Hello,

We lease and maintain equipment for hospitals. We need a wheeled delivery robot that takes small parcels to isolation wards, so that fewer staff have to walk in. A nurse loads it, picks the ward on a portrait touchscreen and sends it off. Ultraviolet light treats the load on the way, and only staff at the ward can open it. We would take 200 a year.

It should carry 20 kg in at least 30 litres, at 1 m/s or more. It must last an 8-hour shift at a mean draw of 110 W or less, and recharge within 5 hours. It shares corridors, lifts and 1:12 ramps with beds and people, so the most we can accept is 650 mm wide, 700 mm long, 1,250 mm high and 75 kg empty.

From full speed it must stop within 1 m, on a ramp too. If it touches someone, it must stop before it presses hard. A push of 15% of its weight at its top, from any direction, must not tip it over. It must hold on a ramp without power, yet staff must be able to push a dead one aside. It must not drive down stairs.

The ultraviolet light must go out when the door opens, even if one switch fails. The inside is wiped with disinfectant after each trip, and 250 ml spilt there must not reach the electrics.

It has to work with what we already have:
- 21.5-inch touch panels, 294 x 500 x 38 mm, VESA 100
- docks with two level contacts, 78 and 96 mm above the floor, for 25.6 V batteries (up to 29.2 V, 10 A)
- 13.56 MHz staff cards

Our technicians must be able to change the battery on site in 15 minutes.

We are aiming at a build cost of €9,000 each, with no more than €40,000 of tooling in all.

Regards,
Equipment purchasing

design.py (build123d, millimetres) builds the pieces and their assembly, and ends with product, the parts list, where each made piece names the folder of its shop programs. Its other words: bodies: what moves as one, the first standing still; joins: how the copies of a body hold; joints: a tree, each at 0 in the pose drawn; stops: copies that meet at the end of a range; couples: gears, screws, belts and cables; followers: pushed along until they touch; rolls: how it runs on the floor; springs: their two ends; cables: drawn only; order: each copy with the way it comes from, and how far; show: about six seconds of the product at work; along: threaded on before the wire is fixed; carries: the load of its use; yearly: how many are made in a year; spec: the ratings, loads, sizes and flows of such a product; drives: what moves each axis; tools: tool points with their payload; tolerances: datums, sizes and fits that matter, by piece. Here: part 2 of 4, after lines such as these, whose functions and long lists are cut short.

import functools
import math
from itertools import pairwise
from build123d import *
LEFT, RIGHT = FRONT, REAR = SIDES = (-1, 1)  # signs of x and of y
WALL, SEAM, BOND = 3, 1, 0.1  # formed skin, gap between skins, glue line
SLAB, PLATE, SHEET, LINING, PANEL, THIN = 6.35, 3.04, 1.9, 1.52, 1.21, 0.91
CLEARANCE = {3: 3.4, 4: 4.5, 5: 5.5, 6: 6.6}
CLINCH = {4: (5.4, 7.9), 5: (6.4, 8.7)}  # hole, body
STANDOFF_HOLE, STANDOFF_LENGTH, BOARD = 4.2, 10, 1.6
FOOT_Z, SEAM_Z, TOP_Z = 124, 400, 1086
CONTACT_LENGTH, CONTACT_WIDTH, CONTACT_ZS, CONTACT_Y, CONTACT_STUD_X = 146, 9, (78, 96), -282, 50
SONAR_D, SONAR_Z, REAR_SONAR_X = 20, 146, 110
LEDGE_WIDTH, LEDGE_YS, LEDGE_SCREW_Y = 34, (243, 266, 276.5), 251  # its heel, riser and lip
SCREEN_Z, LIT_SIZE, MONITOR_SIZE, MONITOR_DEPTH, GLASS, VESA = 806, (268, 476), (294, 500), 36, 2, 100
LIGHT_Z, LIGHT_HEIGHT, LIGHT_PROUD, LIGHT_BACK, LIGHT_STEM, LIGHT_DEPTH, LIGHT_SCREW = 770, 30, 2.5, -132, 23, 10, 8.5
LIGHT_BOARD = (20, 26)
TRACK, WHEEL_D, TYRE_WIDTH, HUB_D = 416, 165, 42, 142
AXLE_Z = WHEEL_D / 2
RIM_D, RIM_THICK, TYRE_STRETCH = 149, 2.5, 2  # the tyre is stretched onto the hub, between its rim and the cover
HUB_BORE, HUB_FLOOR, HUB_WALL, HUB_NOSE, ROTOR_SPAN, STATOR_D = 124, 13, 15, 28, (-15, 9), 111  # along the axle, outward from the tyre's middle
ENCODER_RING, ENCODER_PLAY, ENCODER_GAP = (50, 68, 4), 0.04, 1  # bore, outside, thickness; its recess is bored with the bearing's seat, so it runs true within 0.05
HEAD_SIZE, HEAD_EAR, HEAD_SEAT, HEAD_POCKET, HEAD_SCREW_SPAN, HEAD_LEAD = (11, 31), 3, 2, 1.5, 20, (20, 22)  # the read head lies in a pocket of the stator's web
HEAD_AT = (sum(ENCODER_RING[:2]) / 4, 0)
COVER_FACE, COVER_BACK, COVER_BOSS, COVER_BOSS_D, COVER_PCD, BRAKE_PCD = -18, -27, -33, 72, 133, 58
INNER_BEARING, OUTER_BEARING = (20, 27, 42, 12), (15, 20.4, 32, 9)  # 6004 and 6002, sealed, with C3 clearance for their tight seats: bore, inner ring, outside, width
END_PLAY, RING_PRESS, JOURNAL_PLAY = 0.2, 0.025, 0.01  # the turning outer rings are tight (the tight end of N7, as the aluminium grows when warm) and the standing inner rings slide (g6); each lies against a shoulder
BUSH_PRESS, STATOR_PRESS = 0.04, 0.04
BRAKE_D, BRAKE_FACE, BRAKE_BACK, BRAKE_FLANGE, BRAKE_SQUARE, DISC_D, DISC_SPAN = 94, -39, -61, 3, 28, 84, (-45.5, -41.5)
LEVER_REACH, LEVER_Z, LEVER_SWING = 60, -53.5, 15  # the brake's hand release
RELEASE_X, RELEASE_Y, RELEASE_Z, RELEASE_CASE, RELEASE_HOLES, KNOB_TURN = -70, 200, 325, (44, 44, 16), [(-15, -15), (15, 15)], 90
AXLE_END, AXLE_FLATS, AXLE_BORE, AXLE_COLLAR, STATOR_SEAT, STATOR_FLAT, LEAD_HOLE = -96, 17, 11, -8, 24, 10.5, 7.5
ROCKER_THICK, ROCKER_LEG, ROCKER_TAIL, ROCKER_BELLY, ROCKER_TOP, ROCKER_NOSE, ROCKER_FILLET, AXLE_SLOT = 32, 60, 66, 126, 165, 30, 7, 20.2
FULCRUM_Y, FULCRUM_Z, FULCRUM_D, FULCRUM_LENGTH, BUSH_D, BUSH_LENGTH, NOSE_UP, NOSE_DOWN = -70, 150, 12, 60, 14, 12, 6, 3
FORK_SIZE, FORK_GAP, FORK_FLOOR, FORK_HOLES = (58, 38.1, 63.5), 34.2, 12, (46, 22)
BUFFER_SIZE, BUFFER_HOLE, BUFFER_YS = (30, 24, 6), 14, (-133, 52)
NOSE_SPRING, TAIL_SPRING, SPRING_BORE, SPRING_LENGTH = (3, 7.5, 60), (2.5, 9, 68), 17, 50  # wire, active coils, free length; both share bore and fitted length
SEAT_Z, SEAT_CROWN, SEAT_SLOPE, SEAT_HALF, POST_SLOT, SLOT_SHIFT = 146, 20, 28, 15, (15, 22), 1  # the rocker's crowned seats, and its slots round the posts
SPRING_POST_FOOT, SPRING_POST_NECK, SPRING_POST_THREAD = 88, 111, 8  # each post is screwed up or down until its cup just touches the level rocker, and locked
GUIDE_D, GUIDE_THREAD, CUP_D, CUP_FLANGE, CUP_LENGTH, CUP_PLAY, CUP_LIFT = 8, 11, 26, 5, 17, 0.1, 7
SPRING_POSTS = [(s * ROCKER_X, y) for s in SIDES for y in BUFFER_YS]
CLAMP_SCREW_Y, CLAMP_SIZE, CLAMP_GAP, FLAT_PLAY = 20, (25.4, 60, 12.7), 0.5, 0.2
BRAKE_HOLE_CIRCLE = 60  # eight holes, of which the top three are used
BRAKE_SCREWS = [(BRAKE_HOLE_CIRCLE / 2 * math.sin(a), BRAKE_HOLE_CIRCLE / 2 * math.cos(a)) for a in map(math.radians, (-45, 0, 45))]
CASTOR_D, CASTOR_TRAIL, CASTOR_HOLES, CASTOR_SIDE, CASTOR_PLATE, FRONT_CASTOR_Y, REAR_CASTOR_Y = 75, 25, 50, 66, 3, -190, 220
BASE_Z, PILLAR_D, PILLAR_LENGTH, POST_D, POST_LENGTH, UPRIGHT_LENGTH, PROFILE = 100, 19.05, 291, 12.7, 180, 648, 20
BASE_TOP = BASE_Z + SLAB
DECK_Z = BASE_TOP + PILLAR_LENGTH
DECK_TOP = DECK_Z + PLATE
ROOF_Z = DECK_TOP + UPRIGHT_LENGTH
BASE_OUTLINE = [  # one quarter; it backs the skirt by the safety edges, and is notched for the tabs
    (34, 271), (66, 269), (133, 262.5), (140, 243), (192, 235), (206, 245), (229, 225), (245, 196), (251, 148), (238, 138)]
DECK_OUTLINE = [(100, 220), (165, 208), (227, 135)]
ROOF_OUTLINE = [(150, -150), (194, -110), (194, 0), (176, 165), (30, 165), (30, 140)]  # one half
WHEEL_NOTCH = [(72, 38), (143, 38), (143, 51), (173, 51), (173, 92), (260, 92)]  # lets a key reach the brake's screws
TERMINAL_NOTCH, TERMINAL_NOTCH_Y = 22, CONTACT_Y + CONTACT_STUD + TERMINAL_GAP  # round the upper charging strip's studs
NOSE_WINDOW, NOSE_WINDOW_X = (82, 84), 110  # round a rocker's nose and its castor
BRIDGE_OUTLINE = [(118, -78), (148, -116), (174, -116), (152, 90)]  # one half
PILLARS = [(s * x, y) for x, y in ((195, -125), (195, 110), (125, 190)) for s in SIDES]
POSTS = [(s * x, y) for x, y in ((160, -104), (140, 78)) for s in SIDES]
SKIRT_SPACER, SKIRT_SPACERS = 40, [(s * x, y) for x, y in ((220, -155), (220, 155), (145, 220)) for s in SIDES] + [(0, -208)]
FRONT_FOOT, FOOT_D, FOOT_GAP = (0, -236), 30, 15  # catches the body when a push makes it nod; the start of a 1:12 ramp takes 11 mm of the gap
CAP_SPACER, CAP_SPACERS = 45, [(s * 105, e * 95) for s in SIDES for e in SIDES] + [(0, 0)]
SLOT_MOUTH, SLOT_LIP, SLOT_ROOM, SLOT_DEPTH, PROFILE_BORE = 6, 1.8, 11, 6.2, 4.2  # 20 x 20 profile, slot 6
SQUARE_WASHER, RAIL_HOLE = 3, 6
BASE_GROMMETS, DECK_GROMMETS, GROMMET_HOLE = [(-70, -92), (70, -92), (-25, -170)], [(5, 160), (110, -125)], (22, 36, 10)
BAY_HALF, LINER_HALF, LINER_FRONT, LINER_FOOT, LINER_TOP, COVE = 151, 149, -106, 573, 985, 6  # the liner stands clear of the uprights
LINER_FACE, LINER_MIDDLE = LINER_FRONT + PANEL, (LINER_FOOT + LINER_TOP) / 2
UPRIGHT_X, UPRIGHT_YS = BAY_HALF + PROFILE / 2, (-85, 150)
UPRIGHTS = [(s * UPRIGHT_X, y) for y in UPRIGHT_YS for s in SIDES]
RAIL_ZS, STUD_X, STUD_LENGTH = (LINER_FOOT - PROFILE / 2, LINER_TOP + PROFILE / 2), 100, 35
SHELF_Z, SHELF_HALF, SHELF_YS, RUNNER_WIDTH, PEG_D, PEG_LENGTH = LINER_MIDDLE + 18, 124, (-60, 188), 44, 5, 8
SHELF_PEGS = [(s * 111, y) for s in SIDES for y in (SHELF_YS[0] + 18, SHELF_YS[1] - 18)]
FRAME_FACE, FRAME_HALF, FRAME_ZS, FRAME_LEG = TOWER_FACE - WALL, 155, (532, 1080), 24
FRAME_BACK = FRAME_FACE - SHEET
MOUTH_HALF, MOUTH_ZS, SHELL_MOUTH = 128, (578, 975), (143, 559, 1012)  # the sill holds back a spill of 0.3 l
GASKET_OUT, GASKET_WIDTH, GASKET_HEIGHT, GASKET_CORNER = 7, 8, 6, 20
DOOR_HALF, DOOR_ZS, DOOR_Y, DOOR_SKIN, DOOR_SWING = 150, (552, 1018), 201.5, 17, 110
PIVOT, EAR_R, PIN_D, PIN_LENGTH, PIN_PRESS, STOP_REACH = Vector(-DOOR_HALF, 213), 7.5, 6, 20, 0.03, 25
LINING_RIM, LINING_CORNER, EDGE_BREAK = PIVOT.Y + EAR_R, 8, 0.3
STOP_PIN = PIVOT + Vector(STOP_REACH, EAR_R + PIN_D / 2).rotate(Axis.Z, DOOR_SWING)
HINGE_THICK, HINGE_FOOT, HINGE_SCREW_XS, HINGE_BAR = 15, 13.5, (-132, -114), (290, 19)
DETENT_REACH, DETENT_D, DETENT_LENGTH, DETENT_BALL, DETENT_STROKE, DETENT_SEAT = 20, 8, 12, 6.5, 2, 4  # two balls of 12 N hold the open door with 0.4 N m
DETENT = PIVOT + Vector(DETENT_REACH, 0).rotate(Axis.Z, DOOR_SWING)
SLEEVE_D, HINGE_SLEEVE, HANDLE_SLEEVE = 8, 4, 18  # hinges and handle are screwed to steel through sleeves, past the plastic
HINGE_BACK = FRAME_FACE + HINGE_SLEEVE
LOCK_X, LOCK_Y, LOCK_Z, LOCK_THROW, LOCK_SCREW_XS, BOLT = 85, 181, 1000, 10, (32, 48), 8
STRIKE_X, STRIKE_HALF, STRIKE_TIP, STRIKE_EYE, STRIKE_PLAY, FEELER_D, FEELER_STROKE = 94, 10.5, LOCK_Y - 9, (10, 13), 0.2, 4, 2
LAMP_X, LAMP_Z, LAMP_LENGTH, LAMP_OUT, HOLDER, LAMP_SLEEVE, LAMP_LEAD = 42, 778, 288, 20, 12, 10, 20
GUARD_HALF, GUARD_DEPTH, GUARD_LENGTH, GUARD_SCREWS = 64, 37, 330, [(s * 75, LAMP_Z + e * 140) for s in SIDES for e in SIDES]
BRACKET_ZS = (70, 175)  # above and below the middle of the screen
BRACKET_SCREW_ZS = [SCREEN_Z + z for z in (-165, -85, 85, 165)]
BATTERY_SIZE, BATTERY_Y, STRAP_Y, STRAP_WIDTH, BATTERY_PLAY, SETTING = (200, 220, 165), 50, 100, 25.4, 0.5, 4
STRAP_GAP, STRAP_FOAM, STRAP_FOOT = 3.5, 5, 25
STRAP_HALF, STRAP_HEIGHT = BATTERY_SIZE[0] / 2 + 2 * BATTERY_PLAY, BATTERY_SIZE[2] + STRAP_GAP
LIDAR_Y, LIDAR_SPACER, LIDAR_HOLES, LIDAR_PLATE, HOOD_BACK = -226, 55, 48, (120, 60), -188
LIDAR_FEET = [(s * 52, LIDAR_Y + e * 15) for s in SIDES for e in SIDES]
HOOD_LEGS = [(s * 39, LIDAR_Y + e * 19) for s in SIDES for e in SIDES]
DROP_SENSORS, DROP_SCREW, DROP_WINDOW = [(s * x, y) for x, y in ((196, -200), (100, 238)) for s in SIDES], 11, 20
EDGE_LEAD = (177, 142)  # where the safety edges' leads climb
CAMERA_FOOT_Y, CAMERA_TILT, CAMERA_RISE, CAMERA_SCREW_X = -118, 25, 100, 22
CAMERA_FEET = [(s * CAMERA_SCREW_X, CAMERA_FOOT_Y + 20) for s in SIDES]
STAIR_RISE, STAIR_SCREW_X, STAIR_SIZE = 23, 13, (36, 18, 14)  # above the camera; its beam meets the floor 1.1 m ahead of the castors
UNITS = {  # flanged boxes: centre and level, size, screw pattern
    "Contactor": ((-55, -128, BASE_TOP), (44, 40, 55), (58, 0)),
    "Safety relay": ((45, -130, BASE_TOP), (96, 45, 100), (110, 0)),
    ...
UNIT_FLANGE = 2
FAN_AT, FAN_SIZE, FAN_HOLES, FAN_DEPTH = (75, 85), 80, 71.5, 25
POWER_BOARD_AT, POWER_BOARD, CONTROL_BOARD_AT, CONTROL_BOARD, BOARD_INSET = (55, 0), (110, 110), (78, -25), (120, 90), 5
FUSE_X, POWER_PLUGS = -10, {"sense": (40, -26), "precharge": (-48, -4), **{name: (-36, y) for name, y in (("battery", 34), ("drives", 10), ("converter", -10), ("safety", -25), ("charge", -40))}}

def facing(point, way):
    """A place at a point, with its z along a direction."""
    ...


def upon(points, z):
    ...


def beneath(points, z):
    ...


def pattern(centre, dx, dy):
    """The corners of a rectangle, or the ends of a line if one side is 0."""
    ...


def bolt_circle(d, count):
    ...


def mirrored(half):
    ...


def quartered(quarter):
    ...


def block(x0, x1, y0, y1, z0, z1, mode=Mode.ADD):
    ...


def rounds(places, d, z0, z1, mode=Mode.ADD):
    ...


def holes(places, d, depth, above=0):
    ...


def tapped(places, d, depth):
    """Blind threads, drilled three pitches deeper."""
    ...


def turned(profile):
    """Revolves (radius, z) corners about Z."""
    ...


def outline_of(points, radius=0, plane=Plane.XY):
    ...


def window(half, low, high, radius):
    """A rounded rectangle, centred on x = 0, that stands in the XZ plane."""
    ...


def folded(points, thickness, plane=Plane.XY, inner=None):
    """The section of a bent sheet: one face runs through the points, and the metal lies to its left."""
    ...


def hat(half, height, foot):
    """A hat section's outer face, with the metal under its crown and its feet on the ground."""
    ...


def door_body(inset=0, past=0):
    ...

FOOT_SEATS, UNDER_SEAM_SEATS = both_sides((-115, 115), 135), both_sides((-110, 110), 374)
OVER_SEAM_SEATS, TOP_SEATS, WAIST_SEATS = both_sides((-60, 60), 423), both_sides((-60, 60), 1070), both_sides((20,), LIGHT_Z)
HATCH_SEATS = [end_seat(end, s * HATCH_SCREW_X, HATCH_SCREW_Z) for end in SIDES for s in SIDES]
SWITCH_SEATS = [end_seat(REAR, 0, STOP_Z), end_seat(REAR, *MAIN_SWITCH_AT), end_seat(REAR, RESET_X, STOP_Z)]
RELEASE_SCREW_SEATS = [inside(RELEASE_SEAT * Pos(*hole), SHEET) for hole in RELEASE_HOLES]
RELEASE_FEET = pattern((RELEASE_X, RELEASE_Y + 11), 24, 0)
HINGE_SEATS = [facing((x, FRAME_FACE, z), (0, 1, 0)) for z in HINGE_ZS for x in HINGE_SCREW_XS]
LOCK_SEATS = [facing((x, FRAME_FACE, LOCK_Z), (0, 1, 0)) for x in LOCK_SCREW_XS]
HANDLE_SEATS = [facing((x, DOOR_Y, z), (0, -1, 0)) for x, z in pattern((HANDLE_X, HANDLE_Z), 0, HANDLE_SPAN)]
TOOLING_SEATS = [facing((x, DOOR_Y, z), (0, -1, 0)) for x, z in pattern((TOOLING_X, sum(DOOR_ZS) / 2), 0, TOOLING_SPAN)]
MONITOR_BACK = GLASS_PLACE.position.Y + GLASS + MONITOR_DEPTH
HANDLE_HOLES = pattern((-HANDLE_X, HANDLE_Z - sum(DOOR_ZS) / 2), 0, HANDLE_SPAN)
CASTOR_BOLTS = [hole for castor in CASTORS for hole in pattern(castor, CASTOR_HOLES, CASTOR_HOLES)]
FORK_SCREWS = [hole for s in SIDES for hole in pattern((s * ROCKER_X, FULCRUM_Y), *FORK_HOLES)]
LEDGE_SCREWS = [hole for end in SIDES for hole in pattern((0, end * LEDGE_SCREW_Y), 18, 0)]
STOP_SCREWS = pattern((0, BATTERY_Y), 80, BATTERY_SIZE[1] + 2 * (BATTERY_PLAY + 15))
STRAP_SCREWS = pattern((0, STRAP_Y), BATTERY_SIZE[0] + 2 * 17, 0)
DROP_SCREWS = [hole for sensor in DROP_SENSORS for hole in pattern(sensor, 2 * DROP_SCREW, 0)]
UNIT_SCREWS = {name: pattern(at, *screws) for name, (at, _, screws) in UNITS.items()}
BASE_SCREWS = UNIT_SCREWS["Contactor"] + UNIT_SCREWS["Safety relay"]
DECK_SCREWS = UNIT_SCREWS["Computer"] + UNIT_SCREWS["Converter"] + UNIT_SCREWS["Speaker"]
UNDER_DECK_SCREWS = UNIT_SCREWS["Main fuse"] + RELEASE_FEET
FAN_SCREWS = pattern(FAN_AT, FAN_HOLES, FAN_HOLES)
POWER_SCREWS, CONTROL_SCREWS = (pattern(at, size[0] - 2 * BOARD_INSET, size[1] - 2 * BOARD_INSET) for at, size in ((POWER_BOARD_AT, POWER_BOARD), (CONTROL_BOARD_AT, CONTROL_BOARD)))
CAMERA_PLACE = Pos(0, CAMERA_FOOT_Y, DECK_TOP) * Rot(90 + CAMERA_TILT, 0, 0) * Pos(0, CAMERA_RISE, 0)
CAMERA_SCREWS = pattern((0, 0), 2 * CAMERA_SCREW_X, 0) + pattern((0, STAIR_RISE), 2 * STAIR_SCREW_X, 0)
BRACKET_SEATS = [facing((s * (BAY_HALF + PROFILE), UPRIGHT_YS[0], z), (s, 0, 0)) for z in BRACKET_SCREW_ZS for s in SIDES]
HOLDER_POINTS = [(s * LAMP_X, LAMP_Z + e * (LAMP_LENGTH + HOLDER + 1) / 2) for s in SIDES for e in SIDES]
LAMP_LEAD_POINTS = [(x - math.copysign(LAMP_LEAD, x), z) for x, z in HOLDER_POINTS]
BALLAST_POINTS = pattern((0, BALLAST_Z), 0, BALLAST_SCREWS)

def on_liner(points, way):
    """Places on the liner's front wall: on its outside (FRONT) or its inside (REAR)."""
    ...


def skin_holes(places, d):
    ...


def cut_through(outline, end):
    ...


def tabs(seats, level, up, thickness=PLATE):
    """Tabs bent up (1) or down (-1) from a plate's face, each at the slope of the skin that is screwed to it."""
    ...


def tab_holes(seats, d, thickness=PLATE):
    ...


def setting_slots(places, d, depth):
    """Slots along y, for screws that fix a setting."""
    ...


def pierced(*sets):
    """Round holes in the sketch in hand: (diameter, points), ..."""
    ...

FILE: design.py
def make_base_plate():
    notch = [(x, -y) for x, y in WHEEL_NOTCH] + WHEEL_NOTCH[::-1]
    with BuildPart() as part:
        with BuildSketch(Plane.XY.offset(BASE_Z)):
            add(outline_of(quartered(BASE_OUTLINE), 12))
            add([outline_of(notch, 4), outline_of([(-x, -y) for x, y in notch], 4)], mode=Mode.SUBTRACT)
            with Locations(*pattern((0, FRONT_CASTOR_Y), 2 * NOSE_WINDOW_X, 0)):
                RectangleRounded(*NOSE_WINDOW, 4, mode=Mode.SUBTRACT)
            with Locations(*pattern((0, TERMINAL_NOTCH_Y), 2 * CONTACT_STUD_X, 0)):
                RectangleRounded(TERMINAL_NOTCH, 40, 5, align=(Align.CENTER, Align.MAX), mode=Mode.SUBTRACT)
            pierced((CLEARANCE[6], PILLARS + POSTS + FORK_SCREWS + CASTOR_BOLTS[8:] + [FRONT_FOOT]), (5, SKIRT_SPACERS), (CLEARANCE[5], LIDAR_FEET), (CLEARANCE[3], DROP_SCREWS), (SPRING_POST_THREAD, SPRING_POSTS),
                    (4, STOP_SCREWS + STRAP_SCREWS + LEDGE_SCREWS + BASE_SCREWS), (GROMMET_HOLE[2], DROP_SENSORS + [EDGE_LEAD]), (GROMMET_HOLE[0], BASE_GROMMETS))
        extrude(amount=SLAB)
        tabs(FOOT_SEATS + HATCH_SEATS, BASE_Z, 1, SLAB)
        tab_holes(FOOT_SEATS + HATCH_SEATS, 4, SLAB)
    return part.part


def make_deck():
    with BuildPart() as part:
        with BuildSketch(Plane.XY.offset(DECK_Z)):
            add(outline_of(quartered(DECK_OUTLINE), 12))
            pierced((CLEARANCE[6], PILLARS), (CLEARANCE[5], UPRIGHTS), (CLINCH[4][0], DECK_SCREWS + FAN_SCREWS + CAMERA_FEET + UNDER_DECK_SCREWS),
                    (STANDOFF_HOLE, CONTROL_SCREWS), (FAN_SIZE - 6, [FAN_AT]), (GROMMET_HOLE[1], DECK_GROMMETS))
        extrude(amount=PLATE)
        tabs(OVER_SEAM_SEATS, DECK_Z, 1)
        tabs(UNDER_SEAM_SEATS, DECK_TOP, -1)
        tab_holes(OVER_SEAM_SEATS + UNDER_SEAM_SEATS, CLINCH[4][0])
    return part.part


def make_roof():
    with BuildPart() as part:
        with BuildSketch(Plane.XY.offset(ROOF_Z)):
            add(outline_of(mirrored(ROOF_OUTLINE), 8))
            with GridLocations(0, 124, 1, 2):
                RectangleRounded(160, 80, 20, mode=Mode.SUBTRACT)
            pierced((CLEARANCE[5], UPRIGHTS), (CLINCH[5][0], CAP_SPACERS))
        extrude(amount=PLATE)
        tabs(TOP_SEATS, ROOF_Z, 1)
        tab_holes(TOP_SEATS, CLINCH[4][0])
    return part.part


def make_bridge():
    with BuildPart() as part:
        with BuildSketch():
            add(outline_of(mirrored(BRIDGE_OUTLINE), 8))
            pierced((CLEARANCE[6], POSTS), (CLINCH[4][0], UNIT_SCREWS["Motor driver"]), (STANDOFF_HOLE, POWER_SCREWS))
        extrude(amount=PLATE)
    return part.part


ROD_THREAD, ROD_CHAMFER = 15, 0.8


def tapped_rod(d, length):
    with BuildPart() as part:
        turned([(0, 0), (d / 2 - ROD_CHAMFER, 0), (d / 2, ROD_CHAMFER), (d / 2, length - ROD_CHAMFER), (d / 2 - ROD_CHAMFER, length), (0, length)])
        tapped([Pos(0, 0, length), Rot(180, 0, 0)], 6, ROD_THREAD)
    return part.part


def make_pillar():
    return tapped_rod(PILLAR_D, PILLAR_LENGTH)


def make_post():
    return tapped_rod(POST_D, POST_LENGTH)


def make_front_foot():
    with BuildPart() as part:
        turned([(0, FOOT_GAP), (FOOT_D / 2 - 5, FOOT_GAP), (FOOT_D / 2, FOOT_GAP + 5), (FOOT_D / 2, BASE_Z), (0, BASE_Z)])
        tapped([Pos(0, 0, BASE_Z)], 6, ROD_THREAD)
    return part.part


def profile_outline():
    """The 20 x 20 T-slot section."""
    half, lip, floor = PROFILE / 2, PROFILE / 2 - SLOT_LIP, PROFILE / 2 - SLOT_DEPTH
    side = mirrored([(half - 1, half), (SLOT_MOUTH / 2, half), (SLOT_MOUTH / 2, lip), (SLOT_ROOM / 2, lip), (SLOT_ROOM / 2, lip - 1.5), (floor - 1.2, floor)])
    return [tuple(Vector(p).rotate(Axis.Z, turn))[:2] for turn in (0, 90, 180, 270) for p in side]


PROFILE_THREAD = 14


def profile(length):
    extrude(outline_of(profile_outline()), length, dir=(0, 0, 1))
    rounds([Pos()], PROFILE_BORE, 0, length, Mode.SUBTRACT)
    holes([Pos(0, 0, length), Rot(180, 0, 0)], 5, PROFILE_THREAD)


UPRIGHT_HOLES = [([facing((PROFILE / 2, 0, z - DECK_TOP), (1, 0, 0)) for z in levels], d) for levels, d in ((RAIL_ZS, RAIL_HOLE), (BRACKET_SCREW_ZS, CLEARANCE[5]))]
STUD_HOLES = [facing((PROFILE / 2, 0, BAY_HALF + s * STUD_X), (1, 0, 0)) for s in SIDES]


def make_upright():  # the tips of the screen's screws enter its cross holes, which set the screen's height
    with BuildPart() as part:
        profile(UPRIGHT_LENGTH)
        for places, d in UPRIGHT_HOLES:
            holes(places, d, PROFILE)
    return part.part


def make_rail():
    with BuildPart() as part:
        profile(2 * BAY_HALF)
        holes(STUD_HOLES, RAIL_HOLE, PROFILE)
    return part.part


def make_hatch_ledge():  # an unscrewed hatch stands on it, above the skirt's rim
    (heel, riser, lip), under = LEDGE_YS, FOOT_Z - SEAM / 2 - LINING
    with BuildPart() as part:
        extrude(folded([(heel, BASE_TOP), (riser, BASE_TOP), (riser, under), (lip, under)], LINING, Plane.YZ), LEDGE_WIDTH / 2, both=True)
        holes(upon(LEDGE_SCREWS[2:], BASE_TOP + LINING), CLEARANCE[4], LINING)
    return part.part


def make_release_bracket():
    back = RELEASE_Y - SHEET
    with BuildPart() as part:
        extrude(folded([(back + 21, DECK_Z), (back, DECK_Z), (back, RELEASE_Z - RELEASE_CASE[1] / 2)], SHEET, Plane.YZ.offset(RELEASE_X)), RELEASE_CASE[0] / 2 + 3, both=True)
        holes(upon(RELEASE_FEET, DECK_Z) + RELEASE_SCREW_SEATS, CLEARANCE[4], SHEET)
    return part.part


def make_battery_stop():
    with BuildPart() as part:
        extrude(folded([(0, 30), (0, 0), (25, 0)], SHEET, Plane.YZ), 55, both=True)
        setting_slots(upon([(x, y - BATTERY_Y - BATTERY_SIZE[1] / 2 - BATTERY_PLAY) for x, y in STOP_SCREWS if y > BATTERY_Y], 0), CLEARANCE[4], SHEET)
    return part.part


def make_battery_strap():
    with BuildPart() as part:
        extrude(folded(hat(STRAP_HALF, STRAP_HEIGHT, STRAP_FOOT)[::-1], SHEET, Plane.XZ), STRAP_WIDTH / 2, both=True)
        holes(upon([(x, 0) for x, _ in STRAP_SCREWS], SHEET), CLEARANCE[4], SHEET)
    return part.part


def make_strap_pad():
    with BuildPart() as part:
        block(-90, 90, -10, 10, 0, STRAP_FOAM)
    return part.part


def make_lidar_plate():
    with BuildPart() as part:
        with BuildSketch():
            with Locations((0, LIDAR_Y)):
                RectangleRounded(*LIDAR_PLATE, 5)
            pierced((5, LIDAR_FEET), (CLEARANCE[3], pattern((0, LIDAR_Y), LIDAR_HOLES, LIDAR_HOLES) + HOOD_LEGS))
        extrude(amount=-PLATE)
    return part.part


def make_camera_bracket():
    reach, tilt = CAMERA_RISE + STAIR_RISE + 10, math.radians(CAMERA_TILT)
    with BuildPart() as part:
        extrude(folded([(-reach * math.sin(tilt), reach * math.cos(tilt)), (0, 0), (32, 0)], SHEET, Plane.YZ), CAMERA_SCREW_X + 12, both=True)
        holes(upon([(x, y - CAMERA_FOOT_Y) for x, y in CAMERA_FEET], SHEET), CLEARANCE[4], SHEET)
        holes([Pos(0, -CAMERA_FOOT_Y, -DECK_TOP) * CAMERA_PLACE * Pos(*screw) for screw in CAMERA_SCREWS], CLEARANCE[3], SHEET + 1, 1)
    return part.part


def make_screen_bracket():  # two of them back the monitor at its ends, so that a finger can't rock it
    half, back = BAY_HALF + PROFILE + PLATE, UPRIGHT_YS[0] + PROFILE / 2
    with BuildPart() as part:
        extrude(folded([(-half, back), (-half, MONITOR_BACK), (half, MONITOR_BACK), (half, back)], PLATE, Plane.XY.offset(BRACKET_ZS[0])), BRACKET_ZS[1] - BRACKET_ZS[0], dir=(0, 0, 1))
        extrude(outline_of(mirrored([(VESA / 2 + 15, VESA / 2 - 12), (VESA, BRACKET_ZS[0])]), 0, Plane.XZ.offset(-MONITOR_BACK)), PLATE, dir=(0, 1, 0))
        holes([facing((s * VESA / 2, MONITOR_BACK, VESA / 2), (0, -1, 0)) for s in SIDES], CLEARANCE[4], PLATE)  # VESA 100
        holes([Pos(0, 0, -SCREEN_Z) * place for place in BRACKET_SEATS[4:]], CLEARANCE[5], 0, PLATE)
    return part.part


# ---------------------------------------------------------------- wheel drive and suspension

HUB_THREAD, COVER_THREAD, CLAMP_THREAD, FORK_THREAD = 9, 9, 14, 16
HUB_HALF, HUB_SEAT_R, COVER_SEAT_R = TYRE_WIDTH / 2, (OUTER_BEARING[2] - RING_PRESS) / 2, (INNER_BEARING[2] - RING_PRESS) / 2
RECESS_R = (ENCODER_RING[1] + ENCODER_PLAY) / 2
HUB_PROFILE = [  # outside from the nose to the rim, then the bore from its mouth down
    (24, HUB_NOSE), (RIM_D / 2 - 1, HUB_HALF + RIM_THICK), (RIM_D / 2, HUB_HALF + RIM_THICK - 1), (RIM_D / 2, HUB_HALF), (HUB_D / 2, HUB_HALF),
    (HUB_D / 2, 3 - HUB_HALF), (HUB_D / 2 - 1.2, -HUB_HALF)], [
    (HUB_BORE / 2 + 0.5, -HUB_HALF), (HUB_BORE / 2, 0.5 - HUB_HALF), (HUB_BORE / 2, ROTOR_SPAN[1]), (HUB_BORE / 2 - 5, ROTOR_SPAN[1]), (HUB_BORE / 2 - 5, HUB_FLOOR),
    (RECESS_R + 0.4, HUB_FLOOR), (RECESS_R, HUB_FLOOR + 0.4), (RECESS_R, HUB_WALL),
    (HUB_SEAT_R + 0.5, HUB_WALL), (HUB_SEAT_R, HUB_WALL + 0.5), (HUB_SEAT_R, HUB_WALL + OUTER_BEARING[3] + END_PLAY), (13, HUB_WALL + OUTER_BEARING[3] + END_PLAY)]
HUB_RELIEF = HUB_WALL + OUTER_BEARING[3] + 1
SPIGOT_R, COVER_MOUTH = HUB_BORE / 2 - 0.03, 34
COVER_PROFILE = [  # the spigot side, the bore, the brake side
    (SPIGOT_R - 0.5, COVER_FACE), (SPIGOT_R, COVER_FACE - 0.5), (SPIGOT_R, -HUB_HALF), (RIM_D / 2, -HUB_HALF), (RIM_D / 2, COVER_BACK + 1)], [
    (COVER_SEAT_R + 0.5, COVER_FACE), (COVER_SEAT_R, COVER_FACE - 0.5), (COVER_SEAT_R, COVER_FACE - INNER_BEARING[3]), (COVER_MOUTH / 2, COVER_FACE - INNER_BEARING[3]), (COVER_MOUTH / 2, COVER_BOSS)], [
    (COVER_BOSS_D / 2 - 1, COVER_BOSS), (COVER_BOSS_D / 2, COVER_BOSS + 1), (COVER_BOSS_D / 2, COVER_BACK), (RIM_D / 2 - 1, COVER_BACK), (RIM_D / 2, COVER_BACK + 1)]
AXLE_TIP, STATOR_BOSS = HUB_WALL + OUTER_BEARING[3], -2 * AXLE_COLLAR
SLIDE_R, JOURNAL_R, COLLAR_R = INNER_BEARING[0] / 2 - 0.1, (INNER_BEARING[0] - JOURNAL_PLAY) / 2, INNER_BEARING[1] / 2
TIP_R, STATOR_R = (OUTER_BEARING[0] - JOURNAL_PLAY) / 2, (STATOR_SEAT + STATOR_PRESS) / 2
AXLE_PROFILE = [  # from the inboard end to the collar, and from the outboard end to the collar
    (SLIDE_R - 1, AXLE_END), (SLIDE_R, AXLE_END + 1), (SLIDE_R, COVER_BOSS - 1), (JOURNAL_R, COVER_BOSS), (JOURNAL_R, COVER_FACE), (COLLAR_R, COVER_FACE), (COLLAR_R, AXLE_COLLAR)], [
    (TIP_R - 0.8, AXLE_TIP), (TIP_R, AXLE_TIP - 0.8), (TIP_R, HUB_WALL), (10, HUB_WALL), (10, AXLE_COLLAR + STATOR_BOSS),
    (STATOR_R - 0.8, AXLE_COLLAR + STATOR_BOSS), (STATOR_R, AXLE_COLLAR + STATOR_BOSS - 0.8), (STATOR_R, AXLE_COLLAR), (COLLAR_R, AXLE_COLLAR)]
LEAD_Z = (COVER_FACE + AXLE_COLLAR) / 2
AXLE_BORE_END = LEAD_Z + LEAD_HOLE / 2
HEAD_SCREWS = pattern(HEAD_AT, 0, HEAD_SCREW_SPAN)


def make_hub():
    with BuildPart() as part:
        turned([(0, HUB_NOSE), *HUB_PROFILE[0], *HUB_PROFILE[1], (13, HUB_RELIEF), (0, HUB_RELIEF)])
        tapped(beneath(bolt_circle(COVER_PCD, 6), -HUB_HALF), 4, HUB_THREAD)
    return part.part


def make_hub_cover():
    with BuildPart() as part:
        turned(COVER_PROFILE[0][::-1] + COVER_PROFILE[1] + COVER_PROFILE[2][:-1])
        holes(beneath(bolt_circle(COVER_PCD, 6), COVER_BACK), CLEARANCE[4], -HUB_HALF - COVER_BACK)
        tapped(beneath(bolt_circle(BRAKE_PCD, 3), COVER_BOSS), 4, COVER_THREAD)
    return part.part


def make_axle():
    with BuildPart() as part:
        turned([(0, AXLE_BORE_END + 0.3 * AXLE_BORE), (AXLE_BORE / 2, AXLE_BORE_END), (AXLE_BORE / 2, AXLE_END), *AXLE_PROFILE[0], *AXLE_PROFILE[1][-2::-1], (0, AXLE_TIP)])
        for side in SIDES:  # the flats that the clamp grips, between two shoulders
            block(side * AXLE_FLATS / 2, side * 15, -15, 15, BRAKE_BACK - ROCKER_THICK - FLAT_PLAY, BRAKE_BACK + FLAT_PLAY, Mode.SUBTRACT)
        block(STATOR_FLAT, 15, -15, 15, AXLE_COLLAR + 2, HUB_WALL, Mode.SUBTRACT)  # keys the stator
        holes([facing((COLLAR_R, 0, LEAD_Z), (1, 0, 0))], LEAD_HOLE, COLLAR_R)
    return part.part


ROCKER_SOLE, NOSE_TOP = AXLE_Z + CLAMP_GAP - AXLE_FLATS / 2, BASE_TOP + ROCKER_NOSE
NOSE_HOLES, CLAMP_HOLES = pattern((0, FRONT_CASTOR_Y), 0, CASTOR_HOLES), pattern((0, 0), 0, 2 * CLAMP_SCREW_Y)
FORK_BORE, FORK_LEAD, FORK_PIN_Z = FULCRUM_D + 0.02, 1, FULCRUM_Z - BASE_TOP
FORK_FEET, FORK_TOPS = beneath(pattern((0, 0), *FORK_HOLES), 0), upon(pattern((0, 0), FORK_HOLES[0], 0), FORK_SIZE[2])


def rocker_outline():
    """Its two sloping undersides lie flat on the buffers at the ends of its swing; the two crowns above them lift the springs' cups."""
    def over_buffer(y, swing):
        swing = math.radians(swing)
        return y, FULCRUM_Z + (BASE_TOP + BUFFER_SIZE[2] - FULCRUM_Z) / math.cos(swing) + abs(y - FULCRUM_Y) * math.tan(swing)

    leg, toe, heel = ROCKER_LEG / 2, FRONT_CASTOR_Y - CASTOR_SIDE / 2, FRONT_CASTOR_Y + CASTOR_SIDE / 2
    (fore, aft), slope = BUFFER_YS, math.radians(SEAT_SLOPE)
    peak = SEAT_Z + SEAT_CROWN * (1 / math.cos(slope) - 1)
    valley = peak - SEAT_HALF * math.tan(slope)
    crowns = [(aft, peak), (fore, peak)]
    tail = [(leg, ROCKER_SOLE), over_buffer(leg, NOSE_UP), over_buffer(ROCKER_TAIL, NOSE_UP), (ROCKER_TAIL, peak - (ROCKER_TAIL - aft) * math.tan(slope))]
    back = [crowns[0], (aft - SEAT_HALF, valley), (leg - 12, ROCKER_TOP), (FULCRUM_Y - leg + 2, ROCKER_TOP), (fore + SEAT_HALF, valley), crowns[1], (fore - (peak - NOSE_TOP) / math.tan(slope), NOSE_TOP)]
    nose = [(toe, NOSE_TOP), (toe, BASE_TOP), (heel, BASE_TOP)]
    belly = [over_buffer(heel, NOSE_DOWN), over_buffer(FULCRUM_Y - 45, NOSE_DOWN), (FULCRUM_Y - leg, ROCKER_BELLY), (-leg, ROCKER_BELLY)]
    with BuildSketch() as sketch:
        add(outline_of(tail + back + nose + belly + [(-leg, ROCKER_SOLE)]))
        for corner in [tail[1], *back, *belly]:
            fillet(sketch.vertices().sort_by_distance(corner)[0], SEAT_CROWN if corner in crowns else ROCKER_FILLET)
    return Plane.YZ * sketch.sketch


def post_slots():
    """The tail's slot runs out at the rocker's end."""
    wide, long = POST_SLOT
    with BuildSketch(Plane.XY.offset(BASE_TOP)) as sketch:
        for y, reach in zip(BUFFER_YS, (long, 2 * long)):
            with Locations((0, y + SLOT_SHIFT + (reach - long) / 2)):
                SlotOverall(reach, wide, rotation=90)
    return sketch.sketch


def make_rocker():
    half = ROCKER_THICK / 2
    with BuildPart() as part:
        extrude(rocker_outline(), half, both=True)
        holes([facing((half, FULCRUM_Y, FULCRUM_Z), (1, 0, 0))], BUSH_D, ROCKER_THICK)
        chamfer([edge for edge in part.edges() if edge.is_closed], 0.4)
        block(-half, half, -AXLE_SLOT / 2, AXLE_SLOT / 2, ROCKER_SOLE, AXLE_Z + AXLE_FLATS / 2, Mode.SUBTRACT)
        tapped(beneath(CLAMP_HOLES, ROCKER_SOLE), 6, CLAMP_THREAD)
        holes([facing((half, y, AXLE_Z + z), (1, 0, 0)) for y, z in BRAKE_SCREWS], CLEARANCE[5], ROCKER_THICK)
        holes(upon(NOSE_HOLES, NOSE_TOP), CLEARANCE[6], ROCKER_NOSE)
        extrude(post_slots(), SEAT_Z - BASE_TOP + 1, mode=Mode.SUBTRACT)
    return part.part

def make_rocker_fork():
    wide, long, high = FORK_SIZE
    with BuildPart() as part:
        Box(*FORK_SIZE, align=(Align.CENTER, Align.CENTER, Align.MIN))
        block(-FORK_GAP / 2, FORK_GAP / 2, -long, long, FORK_FLOOR, high, Mode.SUBTRACT)
        chamfer(part.edges().filter_by(Axis.Y).group_by(Axis.Z)[-1].sort_by(Axis.X)[1:3], FORK_LEAD)
        holes([facing((wide / 2, 0, FORK_PIN_Z), (1, 0, 0))], FORK_BORE, wide)
        holes(FORK_TOPS, 5, high - FORK_PIN_Z)  # for the pin's set screws
        tapped(FORK_FEET, 6, FORK_THREAD)
    return part.part


def castor_outline():
    with BuildSketch(Plane.XY.offset(BASE_Z)) as sketch:
        RectangleRounded(CASTOR_SIDE, CASTOR_SIDE, 7)
        pierced((CLEARANCE[6], pattern((0, 0), CASTOR_HOLES, CASTOR_HOLES)))
    return sketch.sketch


def make_castor_shoe():  # backs the half of a castor's plate that stands out beside the rocker
    with BuildPart() as part:
        extrude(castor_outline(), SLAB)
    return part.part


def make_axle_clamp():
    with BuildPart() as part:
        Box(*CLAMP_SIZE, align=(Align.CENTER, Align.CENTER, Align.MAX))
        holes(upon(CLAMP_HOLES, 0), CLEARANCE[6], CLAMP_SIZE[2])
    return part.part


def ring(bore, outside, low, high):
    with BuildPart() as part:
        turned([(bore / 2, low), (outside / 2, low), (outside / 2, high), (bore / 2, high)])
    return part.part


def make_buffer():
    with BuildPart() as part:
        add(make_box(*BUFFER_SIZE))
        holes([Pos()], BUFFER_HOLE, 0, BUFFER_SIZE[2])
    return part.part


SPRING_POST_PROFILE = [  # from the threaded foot up
    (SPRING_POST_THREAD / 2 - 1, SPRING_POST_FOOT), (SPRING_POST_THREAD / 2, SPRING_POST_FOOT + 1), (SPRING_POST_THREAD / 2, SPRING_POST_NECK),
    (POST_D / 2 - ROD_CHAMFER, SPRING_POST_NECK), (POST_D / 2, SPRING_POST_NECK + ROD_CHAMFER), (POST_D / 2, SEAT_Z - ROD_CHAMFER), (POST_D / 2 - ROD_CHAMFER, SEAT_Z)]
CUP_SPIGOT_R = SPRING_BORE / 2 - 0.25
CUP_PROFILE = [(CUP_SPIGOT_R - 1, CUP_LENGTH), (CUP_SPIGOT_R, CUP_LENGTH - 1), (CUP_SPIGOT_R, CUP_FLANGE), (CUP_D / 2, CUP_FLANGE), (CUP_D / 2, 0)]


def make_spring_post():
    with BuildPart() as part:
        turned([(0, SPRING_POST_FOOT), *SPRING_POST_PROFILE, (0, SEAT_Z)])
        tapped([Pos(0, 0, SEAT_Z)], 6, ROD_THREAD)
    return part.part


def make_spring_cup():  # one at each end of a spring; the lower one slides on the shoulder screw
    bore = (GUIDE_D + CUP_PLAY) / 2
    with BuildPart() as part:
        turned([(bore, CUP_LENGTH), *CUP_PROFILE, (bore, 0)])
    return part.part


def coil(wire):
    return ring(SPRING_BORE, SPRING_BORE + 2 * wire, 0, SPRING_LENGTH)


def make_nose_spring():
    return coil(NOSE_SPRING[0])


def make_tail_spring():
    return coil(TAIL_SPRING[0])


# ---------------------------------------------------------------- cargo room and door

HINGE_THREAD = 9
HINGE_HOLES = [facing((x, HINGE_BACK, 0), (0, -1, 0)) for x in HINGE_SCREW_XS]
HINGE_BORES = [((PIVOT, STOP_PIN), PIN_D - PIN_PRESS), ((DETENT,), DETENT_D - PIN_PRESS)]


def make_liner_pan():  # floor or ceiling with half of each wall; the coves can be wiped, and no seam lies along the floor's sides
    wall = LINER_MIDDLE - LINER_FOOT
    with BuildPart() as part:
        section = folded([(-LINER_HALF, wall), (-LINER_HALF, 0), (LINER_HALF, 0), (LINER_HALF, wall)], PANEL, Plane.XZ.offset(-FRAME_BACK), COVE)
        extrude(section, FRAME_BACK - LINER_FACE, dir=(0, -1, 0))
    return part.part


def make_liner_front():
    with BuildPart() as part:
        extrude(window(LINER_HALF, LINER_FOOT, LINER_TOP, COVE + PANEL).moved(Pos(0, LINER_FRONT)), PANEL, dir=(0, 1, 0))
        holes(on_liner(HOLDER_POINTS + BALLAST_POINTS, FRONT), CLEARANCE[3], PANEL)
        holes(on_liner(GUARD_SCREWS, FRONT), CLINCH[4][0], PANEL)
        holes(on_liner(LAMP_LEAD_POINTS, FRONT), GROMMET_HOLE[2], PANEL)
    return part.part


def make_door_frame():
    section = [(FRAME_HALF, FRAME_FACE - FRAME_LEG), (FRAME_HALF, FRAME_FACE)]
    with BuildPart() as part:
        extrude(folded(mirrored(section), SHEET, Plane.XY.offset(FRAME_ZS[0])), FRAME_ZS[1] - FRAME_ZS[0], dir=(0, 0, 1))
        cut_through(window(MOUTH_HALF, *MOUTH_ZS, 10), REAR)
        cut_through(window(8, LOCK_Z - STRIKE_HALF - 2, LOCK_Z + STRIKE_HALF + 2, 2).moved(Pos(STRIKE_X + 3, 0)), REAR)
        holes(HINGE_SEATS + LOCK_SEATS, CLEARANCE[4], SHEET)
        holes(SWITCH_SEATS[::2], 32, WALL + SHEET)  # the frame backs the shell all round the buttons
    return part.part


def make_hinge_bar():  # takes the moment of a door that is pushed against its stops across the whole frame
    with BuildPart() as part:
        extrude(window(HINGE_BAR[0] / 2, -HINGE_BAR[1] / 2, HINGE_BAR[1] / 2, 2).moved(Pos(0, FRAME_BACK)), SLAB, dir=(0, -1, 0))
        holes([facing((x, FRAME_BACK, 0), (0, 1, 0)) for x in HINGE_SCREW_XS], CLEARANCE[4], SLAB)
    return part.part


def make_door_gasket():
    outer, inner = (window(MOUTH_HALF + GASKET_OUT + k, MOUTH_ZS[0] - GASKET_OUT - k, MOUTH_ZS[1] + GASKET_OUT + k, GASKET_CORNER + k) for k in (GASKET_WIDTH / 2, -GASKET_WIDTH / 2))
    with BuildPart() as part:
        extrude(outer, GASKET_HEIGHT, dir=(0, 1, 0))
        cut_through(inner, REAR)
        fillet(part.faces().sort_by(Axis.Y)[-1].edges(), GASKET_WIDTH / 2 - 1)
    return part.part


def make_runner():  # lies flat with its edge against the wall, so that it makes no lap
    wall = LINER_HALF - PANEL
    with BuildPart() as part:
        with BuildSketch(Plane.XY.offset(SHELF_Z)) as sketch:
            with Locations((wall - RUNNER_WIDTH / 2, 0)):
                Rectangle(RUNNER_WIDTH, SHELF_YS[1] - SHELF_YS[0] - 12)
            fillet(sketch.vertices().group_by(Axis.X)[0], 6)
        extrude(amount=-SHEET)
    return part.part


def make_shelf():  # slotted to let the light through; it lifts off its pegs for cleaning
    with BuildPart() as part:
        extrude(folded([(-SHELF_HALF, 18), (-SHELF_HALF, 0), (SHELF_HALF, 0), (SHELF_HALF, 18)], LINING, Plane.XZ.offset(-SHELF_YS[1])), SHELF_YS[1] - SHELF_YS[0], dir=(0, -1, 0))
        fillet(part.edges().filter_by(Axis.X).group_by(Axis.Z)[-1], 8)
        with BuildSketch(), Locations((0, sum(SHELF_YS) / 2)), GridLocations(100, 26, 2, 8):
            SlotOverall(86, 12)
        extrude(amount=LINING, mode=Mode.SUBTRACT)
        holes(upon(SHELF_PEGS, LINING), PEG_D + 2, LINING)
    return part.part


def make_lamp_guard():
    with BuildPart() as part:
        extrude(folded(hat(GUARD_HALF, GUARD_DEPTH - THIN, 20)[::-1], THIN), GUARD_LENGTH / 2, both=True)
        with BuildSketch(Plane.XZ), GridLocations(60, 16, 2, 19):  # too narrow for a finger
            SlotOverall(50, 10)
        extrude(amount=-GUARD_DEPTH, mode=Mode.SUBTRACT)
        holes([facing((x, 0, z - LAMP_Z), (0, -1, 0)) for x, z in GUARD_SCREWS], CLEARANCE[4], THIN)
    return part.part


def bent_door_lining():
    with BuildPart() as part:
        extrude(folded([(LINING_RIM, DOOR_ZS[1]), (DOOR_Y, DOOR_ZS[1]), (DOOR_Y, DOOR_ZS[0]), (LINING_RIM, DOOR_ZS[0])], LINING, Plane.YZ), DOOR_HALF, both=True)
        fillet([corner for corner in part.edges().filter_by(Axis.Z).group_by(Axis.Y)[-1] if corner.center().X > 0], LINING_CORNER)
        holes(HANDLE_SEATS + TOOLING_SEATS, CLEARANCE[4], LINING)
        ears = [Pos(PIVOT.X, PIVOT.Y, z) for z in (DOOR_ZS[0], DOOR_ZS[1] - LINING)]
        rounds(ears, 2 * EAR_R, 0, LINING)
        holes(ears, PIN_D + 2, 0, LINING)
        holes([ear * Pos(DETENT_REACH, 0) for ear in ears], DETENT_SEAT, 0, LINING)
    return part.part


def make_door_lining():  # hands meet its outline, which is chamfered on both faces
    with BuildPart() as part:
        add(bent_door_lining())
        chamfer([edge for edge in part.edges() if not edge.is_closed and round(edge.length, 2) not in (LINING, 2 * DOOR_HALF)], EDGE_BREAK)
    return part.part


def make_door_skin():
    with BuildPart() as part:
        add(door_body())
        add(door_body(WALL, 5), mode=Mode.SUBTRACT)
        skin_holes(upon(HANDLE_HOLES, DOOR_SKIN), SLEEVE_D + 0.5)
    return part.part


def make_strike():  # the eye leaves the door room to sag and to be pushed home
    with BuildPart() as part:
        extrude(folded([(STRIKE_X + 22, DOOR_Y), (STRIKE_X, DOOR_Y), (STRIKE_X, STRIKE_TIP)], SHEET), STRIKE_HALF, both=True)
        with BuildSketch(Plane.YZ.offset(STRIKE_X)), Locations((LOCK_Y - BOLT / 2 - STRIKE_PLAY + STRIKE_EYE[0] / 2, 0)):
            RectangleRounded(*STRIKE_EYE, 1)
        extrude(amount=SHEET, mode=Mode.SUBTRACT)
    return part.part


def hinge_outline():
    near, far, foot = STOP_PIN.X - 7, HINGE_SCREW_XS[1] + 8, HINGE_BACK + HINGE_FOOT
    return outline_of([(near, HINGE_BACK), (far, HINGE_BACK), (far, foot), (PIVOT.X + 9, foot), (PIVOT.X + 9, STOP_PIN.Y - 4), (PIVOT.X - 2, STOP_PIN.Y + 7), (near, STOP_PIN.Y + 7)], 3.5)


def make_hinge_block():  # screwed from inside, so that a locked door can't be unhinged
    with BuildPart() as part:
        extrude(hinge_outline(), HINGE_THICK / 2, both=True)
        for points, d in HINGE_BORES:
            holes([Pos(p.X, p.Y, HINGE_THICK / 2) for p in points], d, HINGE_THICK)
        chamfer([edge for edge in part.edges().filter_by(GeomType.CIRCLE) if edge.is_closed], 0.4)
        tapped(HINGE_HOLES, 4, HINGE_THREAD)
    return part.part


# ---------------------------------------------------------------- circuit boards

def bare_board(size, screws, hole):
    with BuildPart() as part:
        with BuildSketch():
            Rectangle(*size)
            pierced((hole, screws))
        extrude(amount=BOARD)
    return part.part


def board_holes(size):
    return pattern((0, 0), size[0] - 2 * BOARD_INSET, size[1] - 2 * BOARD_INSET)


def make_power_board():
    with BuildPart() as part:
        add(bare_board(POWER_BOARD, board_holes(POWER_BOARD), 3.2))
        holes([Pos(FUSE_X, POWER_PLUGS["drives"][1], BOARD)], 2.4, BOARD)  # the peg of the drives' fuse holder
    return part.part


def make_control_board():
    return bare_board(CONTROL_BOARD, board_holes(CONTROL_BOARD), 3.2)


def make_light_board():
    return bare_board(LIGHT_BOARD, pattern((0, 0), 0, 2 * LIGHT_SCREW), 2.7)


# ---------------------------------------------------------------- bought parts

def make_tyre():
    with BuildPart() as part:
        add(ring(HUB_D - TYRE_STRETCH, WHEEL_D, -HUB_HALF, HUB_HALF))
        fillet(part.edges().filter_by(GeomType.CIRCLE).sort_by(SortBy.RADIUS)[-2:], 8)
    return part.part


def head_outline(out=0, z=HEAD_SEAT):
    with BuildSketch(Plane.XY.offset(z)) as sketch, Locations(HEAD_AT):
        SlotOverall(HEAD_SIZE[1] + 2 * out, HEAD_SIZE[0] + 2 * out, rotation=90)
    return sketch.sketch


def make_stator():
    low, high, tip = ROTOR_SPAN[0] + 1, ROTOR_SPAN[1] - 1, STATOR_D / 2
    with BuildPart() as part:
        turned([(STATOR_SEAT / 2, AXLE_COLLAR), (19, AXLE_COLLAR), (19, -3), (38, -3), (38, low), (40, low), (42, low - 2.5), (51, low - 2.5), (53, low), (tip, low),
                (tip, high), (53, high), (51, high + 2.5), (42, high + 2.5), (40, high), (38, high), (38, 1), (19, 1), (19, AXLE_COLLAR + STATOR_BOSS), (STATOR_SEAT / 2, AXLE_COLLAR + STATOR_BOSS)])
        block(STATOR_FLAT + 0.02, 15, -8, 8, AXLE_COLLAR + 2.5, AXLE_COLLAR + STATOR_BOSS)
        with PolarLocations(tip - 7, 27):  # slots between the wound teeth
            Box(15, 2, 40, mode=Mode.SUBTRACT)
        extrude(head_outline(2, 0), HEAD_SEAT + HEAD_POCKET)
        extrude(head_outline(ENCODER_PLAY), HEAD_POCKET, mode=Mode.SUBTRACT)
        holes(upon(HEAD_SCREWS, HEAD_SEAT), 3, HEAD_SEAT + 3)
        holes(upon([HEAD_LEAD], 1), 6, 4)
    return part.part


def make_rotor():
    with BuildPart() as part:
        add(ring(STATOR_D + 1.2, HUB_BORE - 0.06, *ROTOR_SPAN))
        with PolarLocations(STATOR_D / 2 + 1.5, 30):  # gaps between the magnets
            Box(4, 1.2, 40, mode=Mode.SUBTRACT)
    return part.part


def make_encoder_ring():
    bore, outside, thick = ENCODER_RING
    with BuildPart() as part:
        turned([(bore / 2, HUB_WALL - thick), (outside / 2, HUB_WALL - thick), (outside / 2, HUB_WALL - 0.4), (outside / 2 - 0.4, HUB_WALL), (bore / 2, HUB_WALL)])
    return part.part


def make_encoder_head():
    with BuildPart() as part:
        extrude(head_outline(), HEAD_EAR)
        block(HEAD_AT[0] - HEAD_SIZE[0] / 2, HEAD_AT[0] + HEAD_SIZE[0] / 2, -6, 6, HEAD_SEAT, HUB_WALL - ENCODER_RING[2] - ENCODER_GAP)
        holes(upon(HEAD_SCREWS, HEAD_SEAT + HEAD_EAR), CLEARANCE[3], HEAD_EAR)
    return part.part


def make_inner_ring(bore, inner, outside, width):
    return ring(bore, inner, 0, width)


def make_outer_ring(bore, inner, outside, width):
    race = outside / 2 - 2.5
    with BuildPart() as part:
        turned([(inner / 2 + 0.1, 0.3), (race, 0.3), (race, 0), (outside / 2, 0), (outside / 2, width), (race, width), (race, width - 0.3), (inner / 2 + 0.1, width - 0.3)])
    return part.part


def make_brake_hub():  # the disc floats on its square, so the gap doesn't depend on where the wheel stands
    flange = COVER_BOSS - BRAKE_FLANGE
    with BuildPart() as part:
        rounds([Pos()], COVER_BOSS_D - 2, flange, COVER_BOSS)
        with BuildSketch(Plane.XY.offset(flange)):
            RectangleRounded(BRAKE_SQUARE, BRAKE_SQUARE, 4)
        extrude(amount=DISC_SPAN[0] + 0.5 - flange)
        holes([Pos(0, 0, COVER_BOSS)], INNER_BEARING[0] + 2, 15)
        holes(beneath(bolt_circle(BRAKE_PCD, 3), flange), CLEARANCE[4], BRAKE_FLANGE)
    return part.part


def make_brake_disc():
    with BuildPart() as part:
        with BuildSketch(Plane.XY.offset(DISC_SPAN[0])):
            Circle(DISC_D / 2)
            RectangleRounded(BRAKE_SQUARE + 0.1, BRAKE_SQUARE + 0.1, 4, mode=Mode.SUBTRACT)
        extrude(amount=DISC_SPAN[1] - DISC_SPAN[0])
    return part.part


def make_brake_body():  # coil, springs, armature and end plate; it has a cable stop on either side of its lever, and so serves left and right
    bore, room, (low, high) = INNER_BEARING[0] / 2 + 0.5, DISC_D / 2 + 1, DISC_SPAN
    with BuildPart() as part:
        turned([(bore, BRAKE_BACK), (BRAKE_D / 2, BRAKE_BACK), (BRAKE_D / 2, BRAKE_FACE), (21, BRAKE_FACE), (21, high + 0.1), (room, high + 0.1), (room, low - 0.1), (bore, low - 0.1)])
        block(34, BRAKE_D, -20, 20, LEVER_Z - 1.6, LEVER_Z + 1.6, Mode.SUBTRACT)
        block(20, LEVER_REACH + 6, -35, 35, BRAKE_BACK, BRAKE_BACK + 3)
        for side in SIDES:
            block(LEVER_REACH - 6, LEVER_REACH + 6, side * 32, side * 35, BRAKE_BACK, LEVER_Z + 6)
        holes([facing((LEVER_REACH, 35, LEVER_Z), (0, 1, 0))], 5.2, 70)
        holes(beneath(bolt_circle(BRAKE_HOLE_CIRCLE, 8), BRAKE_BACK), 5, 12)
    return part.part


def make_brake_lever():  # turned either way, its ball ramp lifts the armature
    with BuildPart() as part:
        block(37, LEVER_REACH + 5, -5, 5, LEVER_Z - 1.5, LEVER_Z + 1.5)
    return part.part


def make_release_case():
    with BuildPart() as part:
        add(make_box(*RELEASE_CASE))
        holes([Pos(0, 0, RELEASE_CASE[2])], 20.1, 13)
        holes([facing((RELEASE_CASE[0] / 2, 0, RELEASE_CASE[2] / 2), (1, 0, 0))], 5.2, RELEASE_CASE[0])
        holes(beneath(RELEASE_HOLES, 0), 4, 9)
    return part.part


def make_release_knob():  # a quarter turn of its drum draws both wires 16 mm
    top = RELEASE_CASE[2]
    with BuildPart() as part:
        rounds([Pos()], 20, top - 12.9, top + 1)
        rounds([Pos()], 36, top + 1, top + 5)
        with BuildSketch(Plane.XY.offset(top + 5)):
            SlotOverall(36, 8, rotation=90)
        extrude(amount=18)
    return part.part


def make_bush(bore, outside, length, flange):
    with BuildPart() as part:
        turned([(bore / 2, 1), (flange / 2, 1), (flange / 2, 0), (outside / 2, 0), (outside / 2, 1.4 - length), (outside / 2 - 0.4, 1 - length), (bore / 2, 1 - length)])
    return part.part


def make_castor_plate():
    with BuildPart() as part:
        extrude(castor_outline(), -CASTOR_PLATE)
        rounds([Pos()], 46, 86, BASE_Z - CASTOR_PLATE)
        holes([Pos(0, 0, BASE_Z)], 12.1, 14)
    return part.part


def make_castor_fork():
    axle = facing((0, CASTOR_TRAIL, CASTOR_D / 2), (1, 0, 0))
    cheek = [(-17, 82), (17, 82), (CASTOR_TRAIL + 13, CASTOR_D / 2 - 11), (CASTOR_TRAIL - 9, CASTOR_D / 2 - 11)]
    with BuildPart() as part:
        for x in (-16.5, 13.5):
            extrude(outline_of(cheek, 2, Plane.YZ.offset(x)), 3, dir=(1, 0, 0))
        rounds([Pos()], 49, 79, 86)
        rounds([Pos()], 12, 86, BASE_Z - 2)
        rounds([axle], 8, -14, 14)
        for side in SIDES:
            rounds([axle], 14, side * 16.5, side * 23)
    return part.part


def make_castor_wheel():
    with BuildPart() as part:
        turned([(4.05, -13.3), (10, -13.3), (12, -9), (26, -9), (28, -13), (CASTOR_D / 2, -13), (CASTOR_D / 2, 13), (28, 13), (26, 9), (12, 9), (10, 13.3), (4.05, 13.3)])
        fillet(part.edges().filter_by(GeomType.CIRCLE).sort_by(SortBy.RADIUS)[-2:], 6)
    return part.part


def make_battery():
    with BuildPart() as part:
        Box(*BATTERY_SIZE, align=(Align.CENTER, Align.CENTER, Align.MIN))
        fillet(part.edges().filter_by(Axis.Z), 8)
        block(-18, 18, BATTERY_SIZE[1] / 2, BATTERY_SIZE[1] / 2 + 14, 120, 136)  # keyed 50 A plug with two data pins
    return part.part


def make_unit(name):
    """A boxed unit on a mounting flange, with socket strips and, if it runs warm, fins."""
    _, (x, y, z), (dx, dy) = UNITS[name]
    with BuildPart() as part:
        block(-x / 2, x / 2, -y / 2, y / 2, 0, z)
        with BuildSketch():
            RectangleRounded(max(x, dx + 12), max(y, dy + 12), 3)
            pierced((CLEARANCE[4], pattern((0, 0), dx, dy)))
        extrude(amount=UNIT_FLANGE)
        if name in ("Motor driver", "Computer", "Converter"):
            with Locations((0, 0, z)), GridLocations(9, 0, int(x // 9) - 1, 1):
                Box(5, y, 12, mode=Mode.SUBTRACT)
        for end in SIDES:
            block(-x / 2 + 8, x / 2 - 8, end * y / 2, end * (y / 2 - 2), 10, 20, Mode.SUBTRACT)
            block(end * x / 2, end * (x / 2 - 2), -y / 2 + 8, y / 2 - 8, 10, 20, Mode.SUBTRACT)
    return part.part


def make_fan():
    with BuildPart() as part:
        with BuildSketch():
            RectangleRounded(FAN_SIZE, FAN_SIZE, 4)
            pierced((CLEARANCE[4], pattern((0, 0), FAN_HOLES, FAN_HOLES)), (FAN_SIZE - 4, [(0, 0)]))
        extrude(amount=FAN_DEPTH)
        rounds([Pos()], 32, 0, FAN_DEPTH - 2)
        with Locations((0, 0, 1)):
            Box(FAN_SIZE - 2, 4, 2)
            Box(4, FAN_SIZE - 2, 2)
        with Locations((0, 0, 13)), PolarLocations(25, 7):
            Box(22, 20, 1.2, rotation=(40, 0, 0))
    return part.part


def make_lidar():
    with BuildPart() as part:
        with BuildSketch():
            RectangleRounded(60, 60, 5)
        extrude(amount=21)
        turned([(0, 21), (28, 21), (28, 34), (26, 53), (22, 56), (0, 56)])
        holes(beneath(pattern((0, 0), LIDAR_HOLES, LIDAR_HOLES), 0), 3, 8)
    return part.part


def make_depth_camera():
    with BuildPart() as part:
        with BuildSketch():
            SlotOverall(72, 22)
        extrude(amount=22)
        holes(upon([(-22, 0), (0, 0), (22, 0)], 22), 9, 1)
        holes(beneath(pattern((0, 0), 2 * CAMERA_SCREW_X, 0), 0), 3, 8)
    return part.part


def make_pod_camera():
    with BuildPart() as part:
        block(-10, 10, -25, 25, -18, 0)
        holes(upon([(0, -10), (0, 10)], 0), 9, 1)
    return part.part


def make_drop_sensor():
    with BuildPart() as part:
        block(-15, 15, -9, 9, -12, 0)
        rounds([Pos()], 16, -36, -12)
        holes(upon(pattern((0, 0), 2 * DROP_SCREW, 0), 0), 3, 8)
    return part.part


def make_stair_sensor():
    with BuildPart() as part:
        add(make_box(*STAIR_SIZE))
        holes(upon(pattern((0, 0), 12, 0), STAIR_SIZE[2]), 9, 1)
        holes(beneath(pattern((0, 0), 2 * STAIR_SCREW_X, 0), 0), 3, 8)
    return part.part


def make_sonar():
    with BuildPart() as part:
        turned([(0, -16), (SONAR_D / 2, -16), (SONAR_D / 2, 0), (12, 0), (12, 1), (10.5, 2.2), (8, 2.2), (8, 1.6), (0, 1.6)])
    return part.part


def make_box(x, y, z):
    with BuildPart() as part:
        with BuildSketch():
            RectangleRounded(x, y, 2)
        extrude(amount=z)
    return part.part


def make_monitor():  # the standard 21.5 inch panel, 292.2 x 495.6, in a pan that holds its driver board
    with BuildPart() as part:
        with BuildSketch():
            RectangleRounded(*MONITOR_SIZE, 2)
        extrude(amount=-14)
        block(-110, 110, -190, 190, -MONITOR_DEPTH, -14)
        holes(beneath(pattern((0, 0), VESA, VESA), -MONITOR_DEPTH), 4, 10)  # VESA 100
    return part.part


def make_touch_glass():
    with BuildPart() as part:
        with BuildSketch():
            RectangleRounded(*MONITOR_SIZE, 2)
        extrude(amount=-GLASS)
    return part.part


def make_stop_button():
    with BuildPart() as part:
        turned([(0, -42), (10.3, -42), (10.3, -14), (11, -14), (11, 0), (14.5, 0), (14.5, 8), (9, 8), (9, 16), (20, 18), (20, 24), (14, 29), (0, 31)])
    return part.part


def make_main_switch():
    with BuildPart() as part:
        turned([(0, -38), (10.3, -38), (10.3, -14), (11, -14), (11, 0), (14.5, 0), (14.5, 5), (11, 8), (0, 8)])
        block(-3, 3, -11, 11, 8, 20)
    return part.part
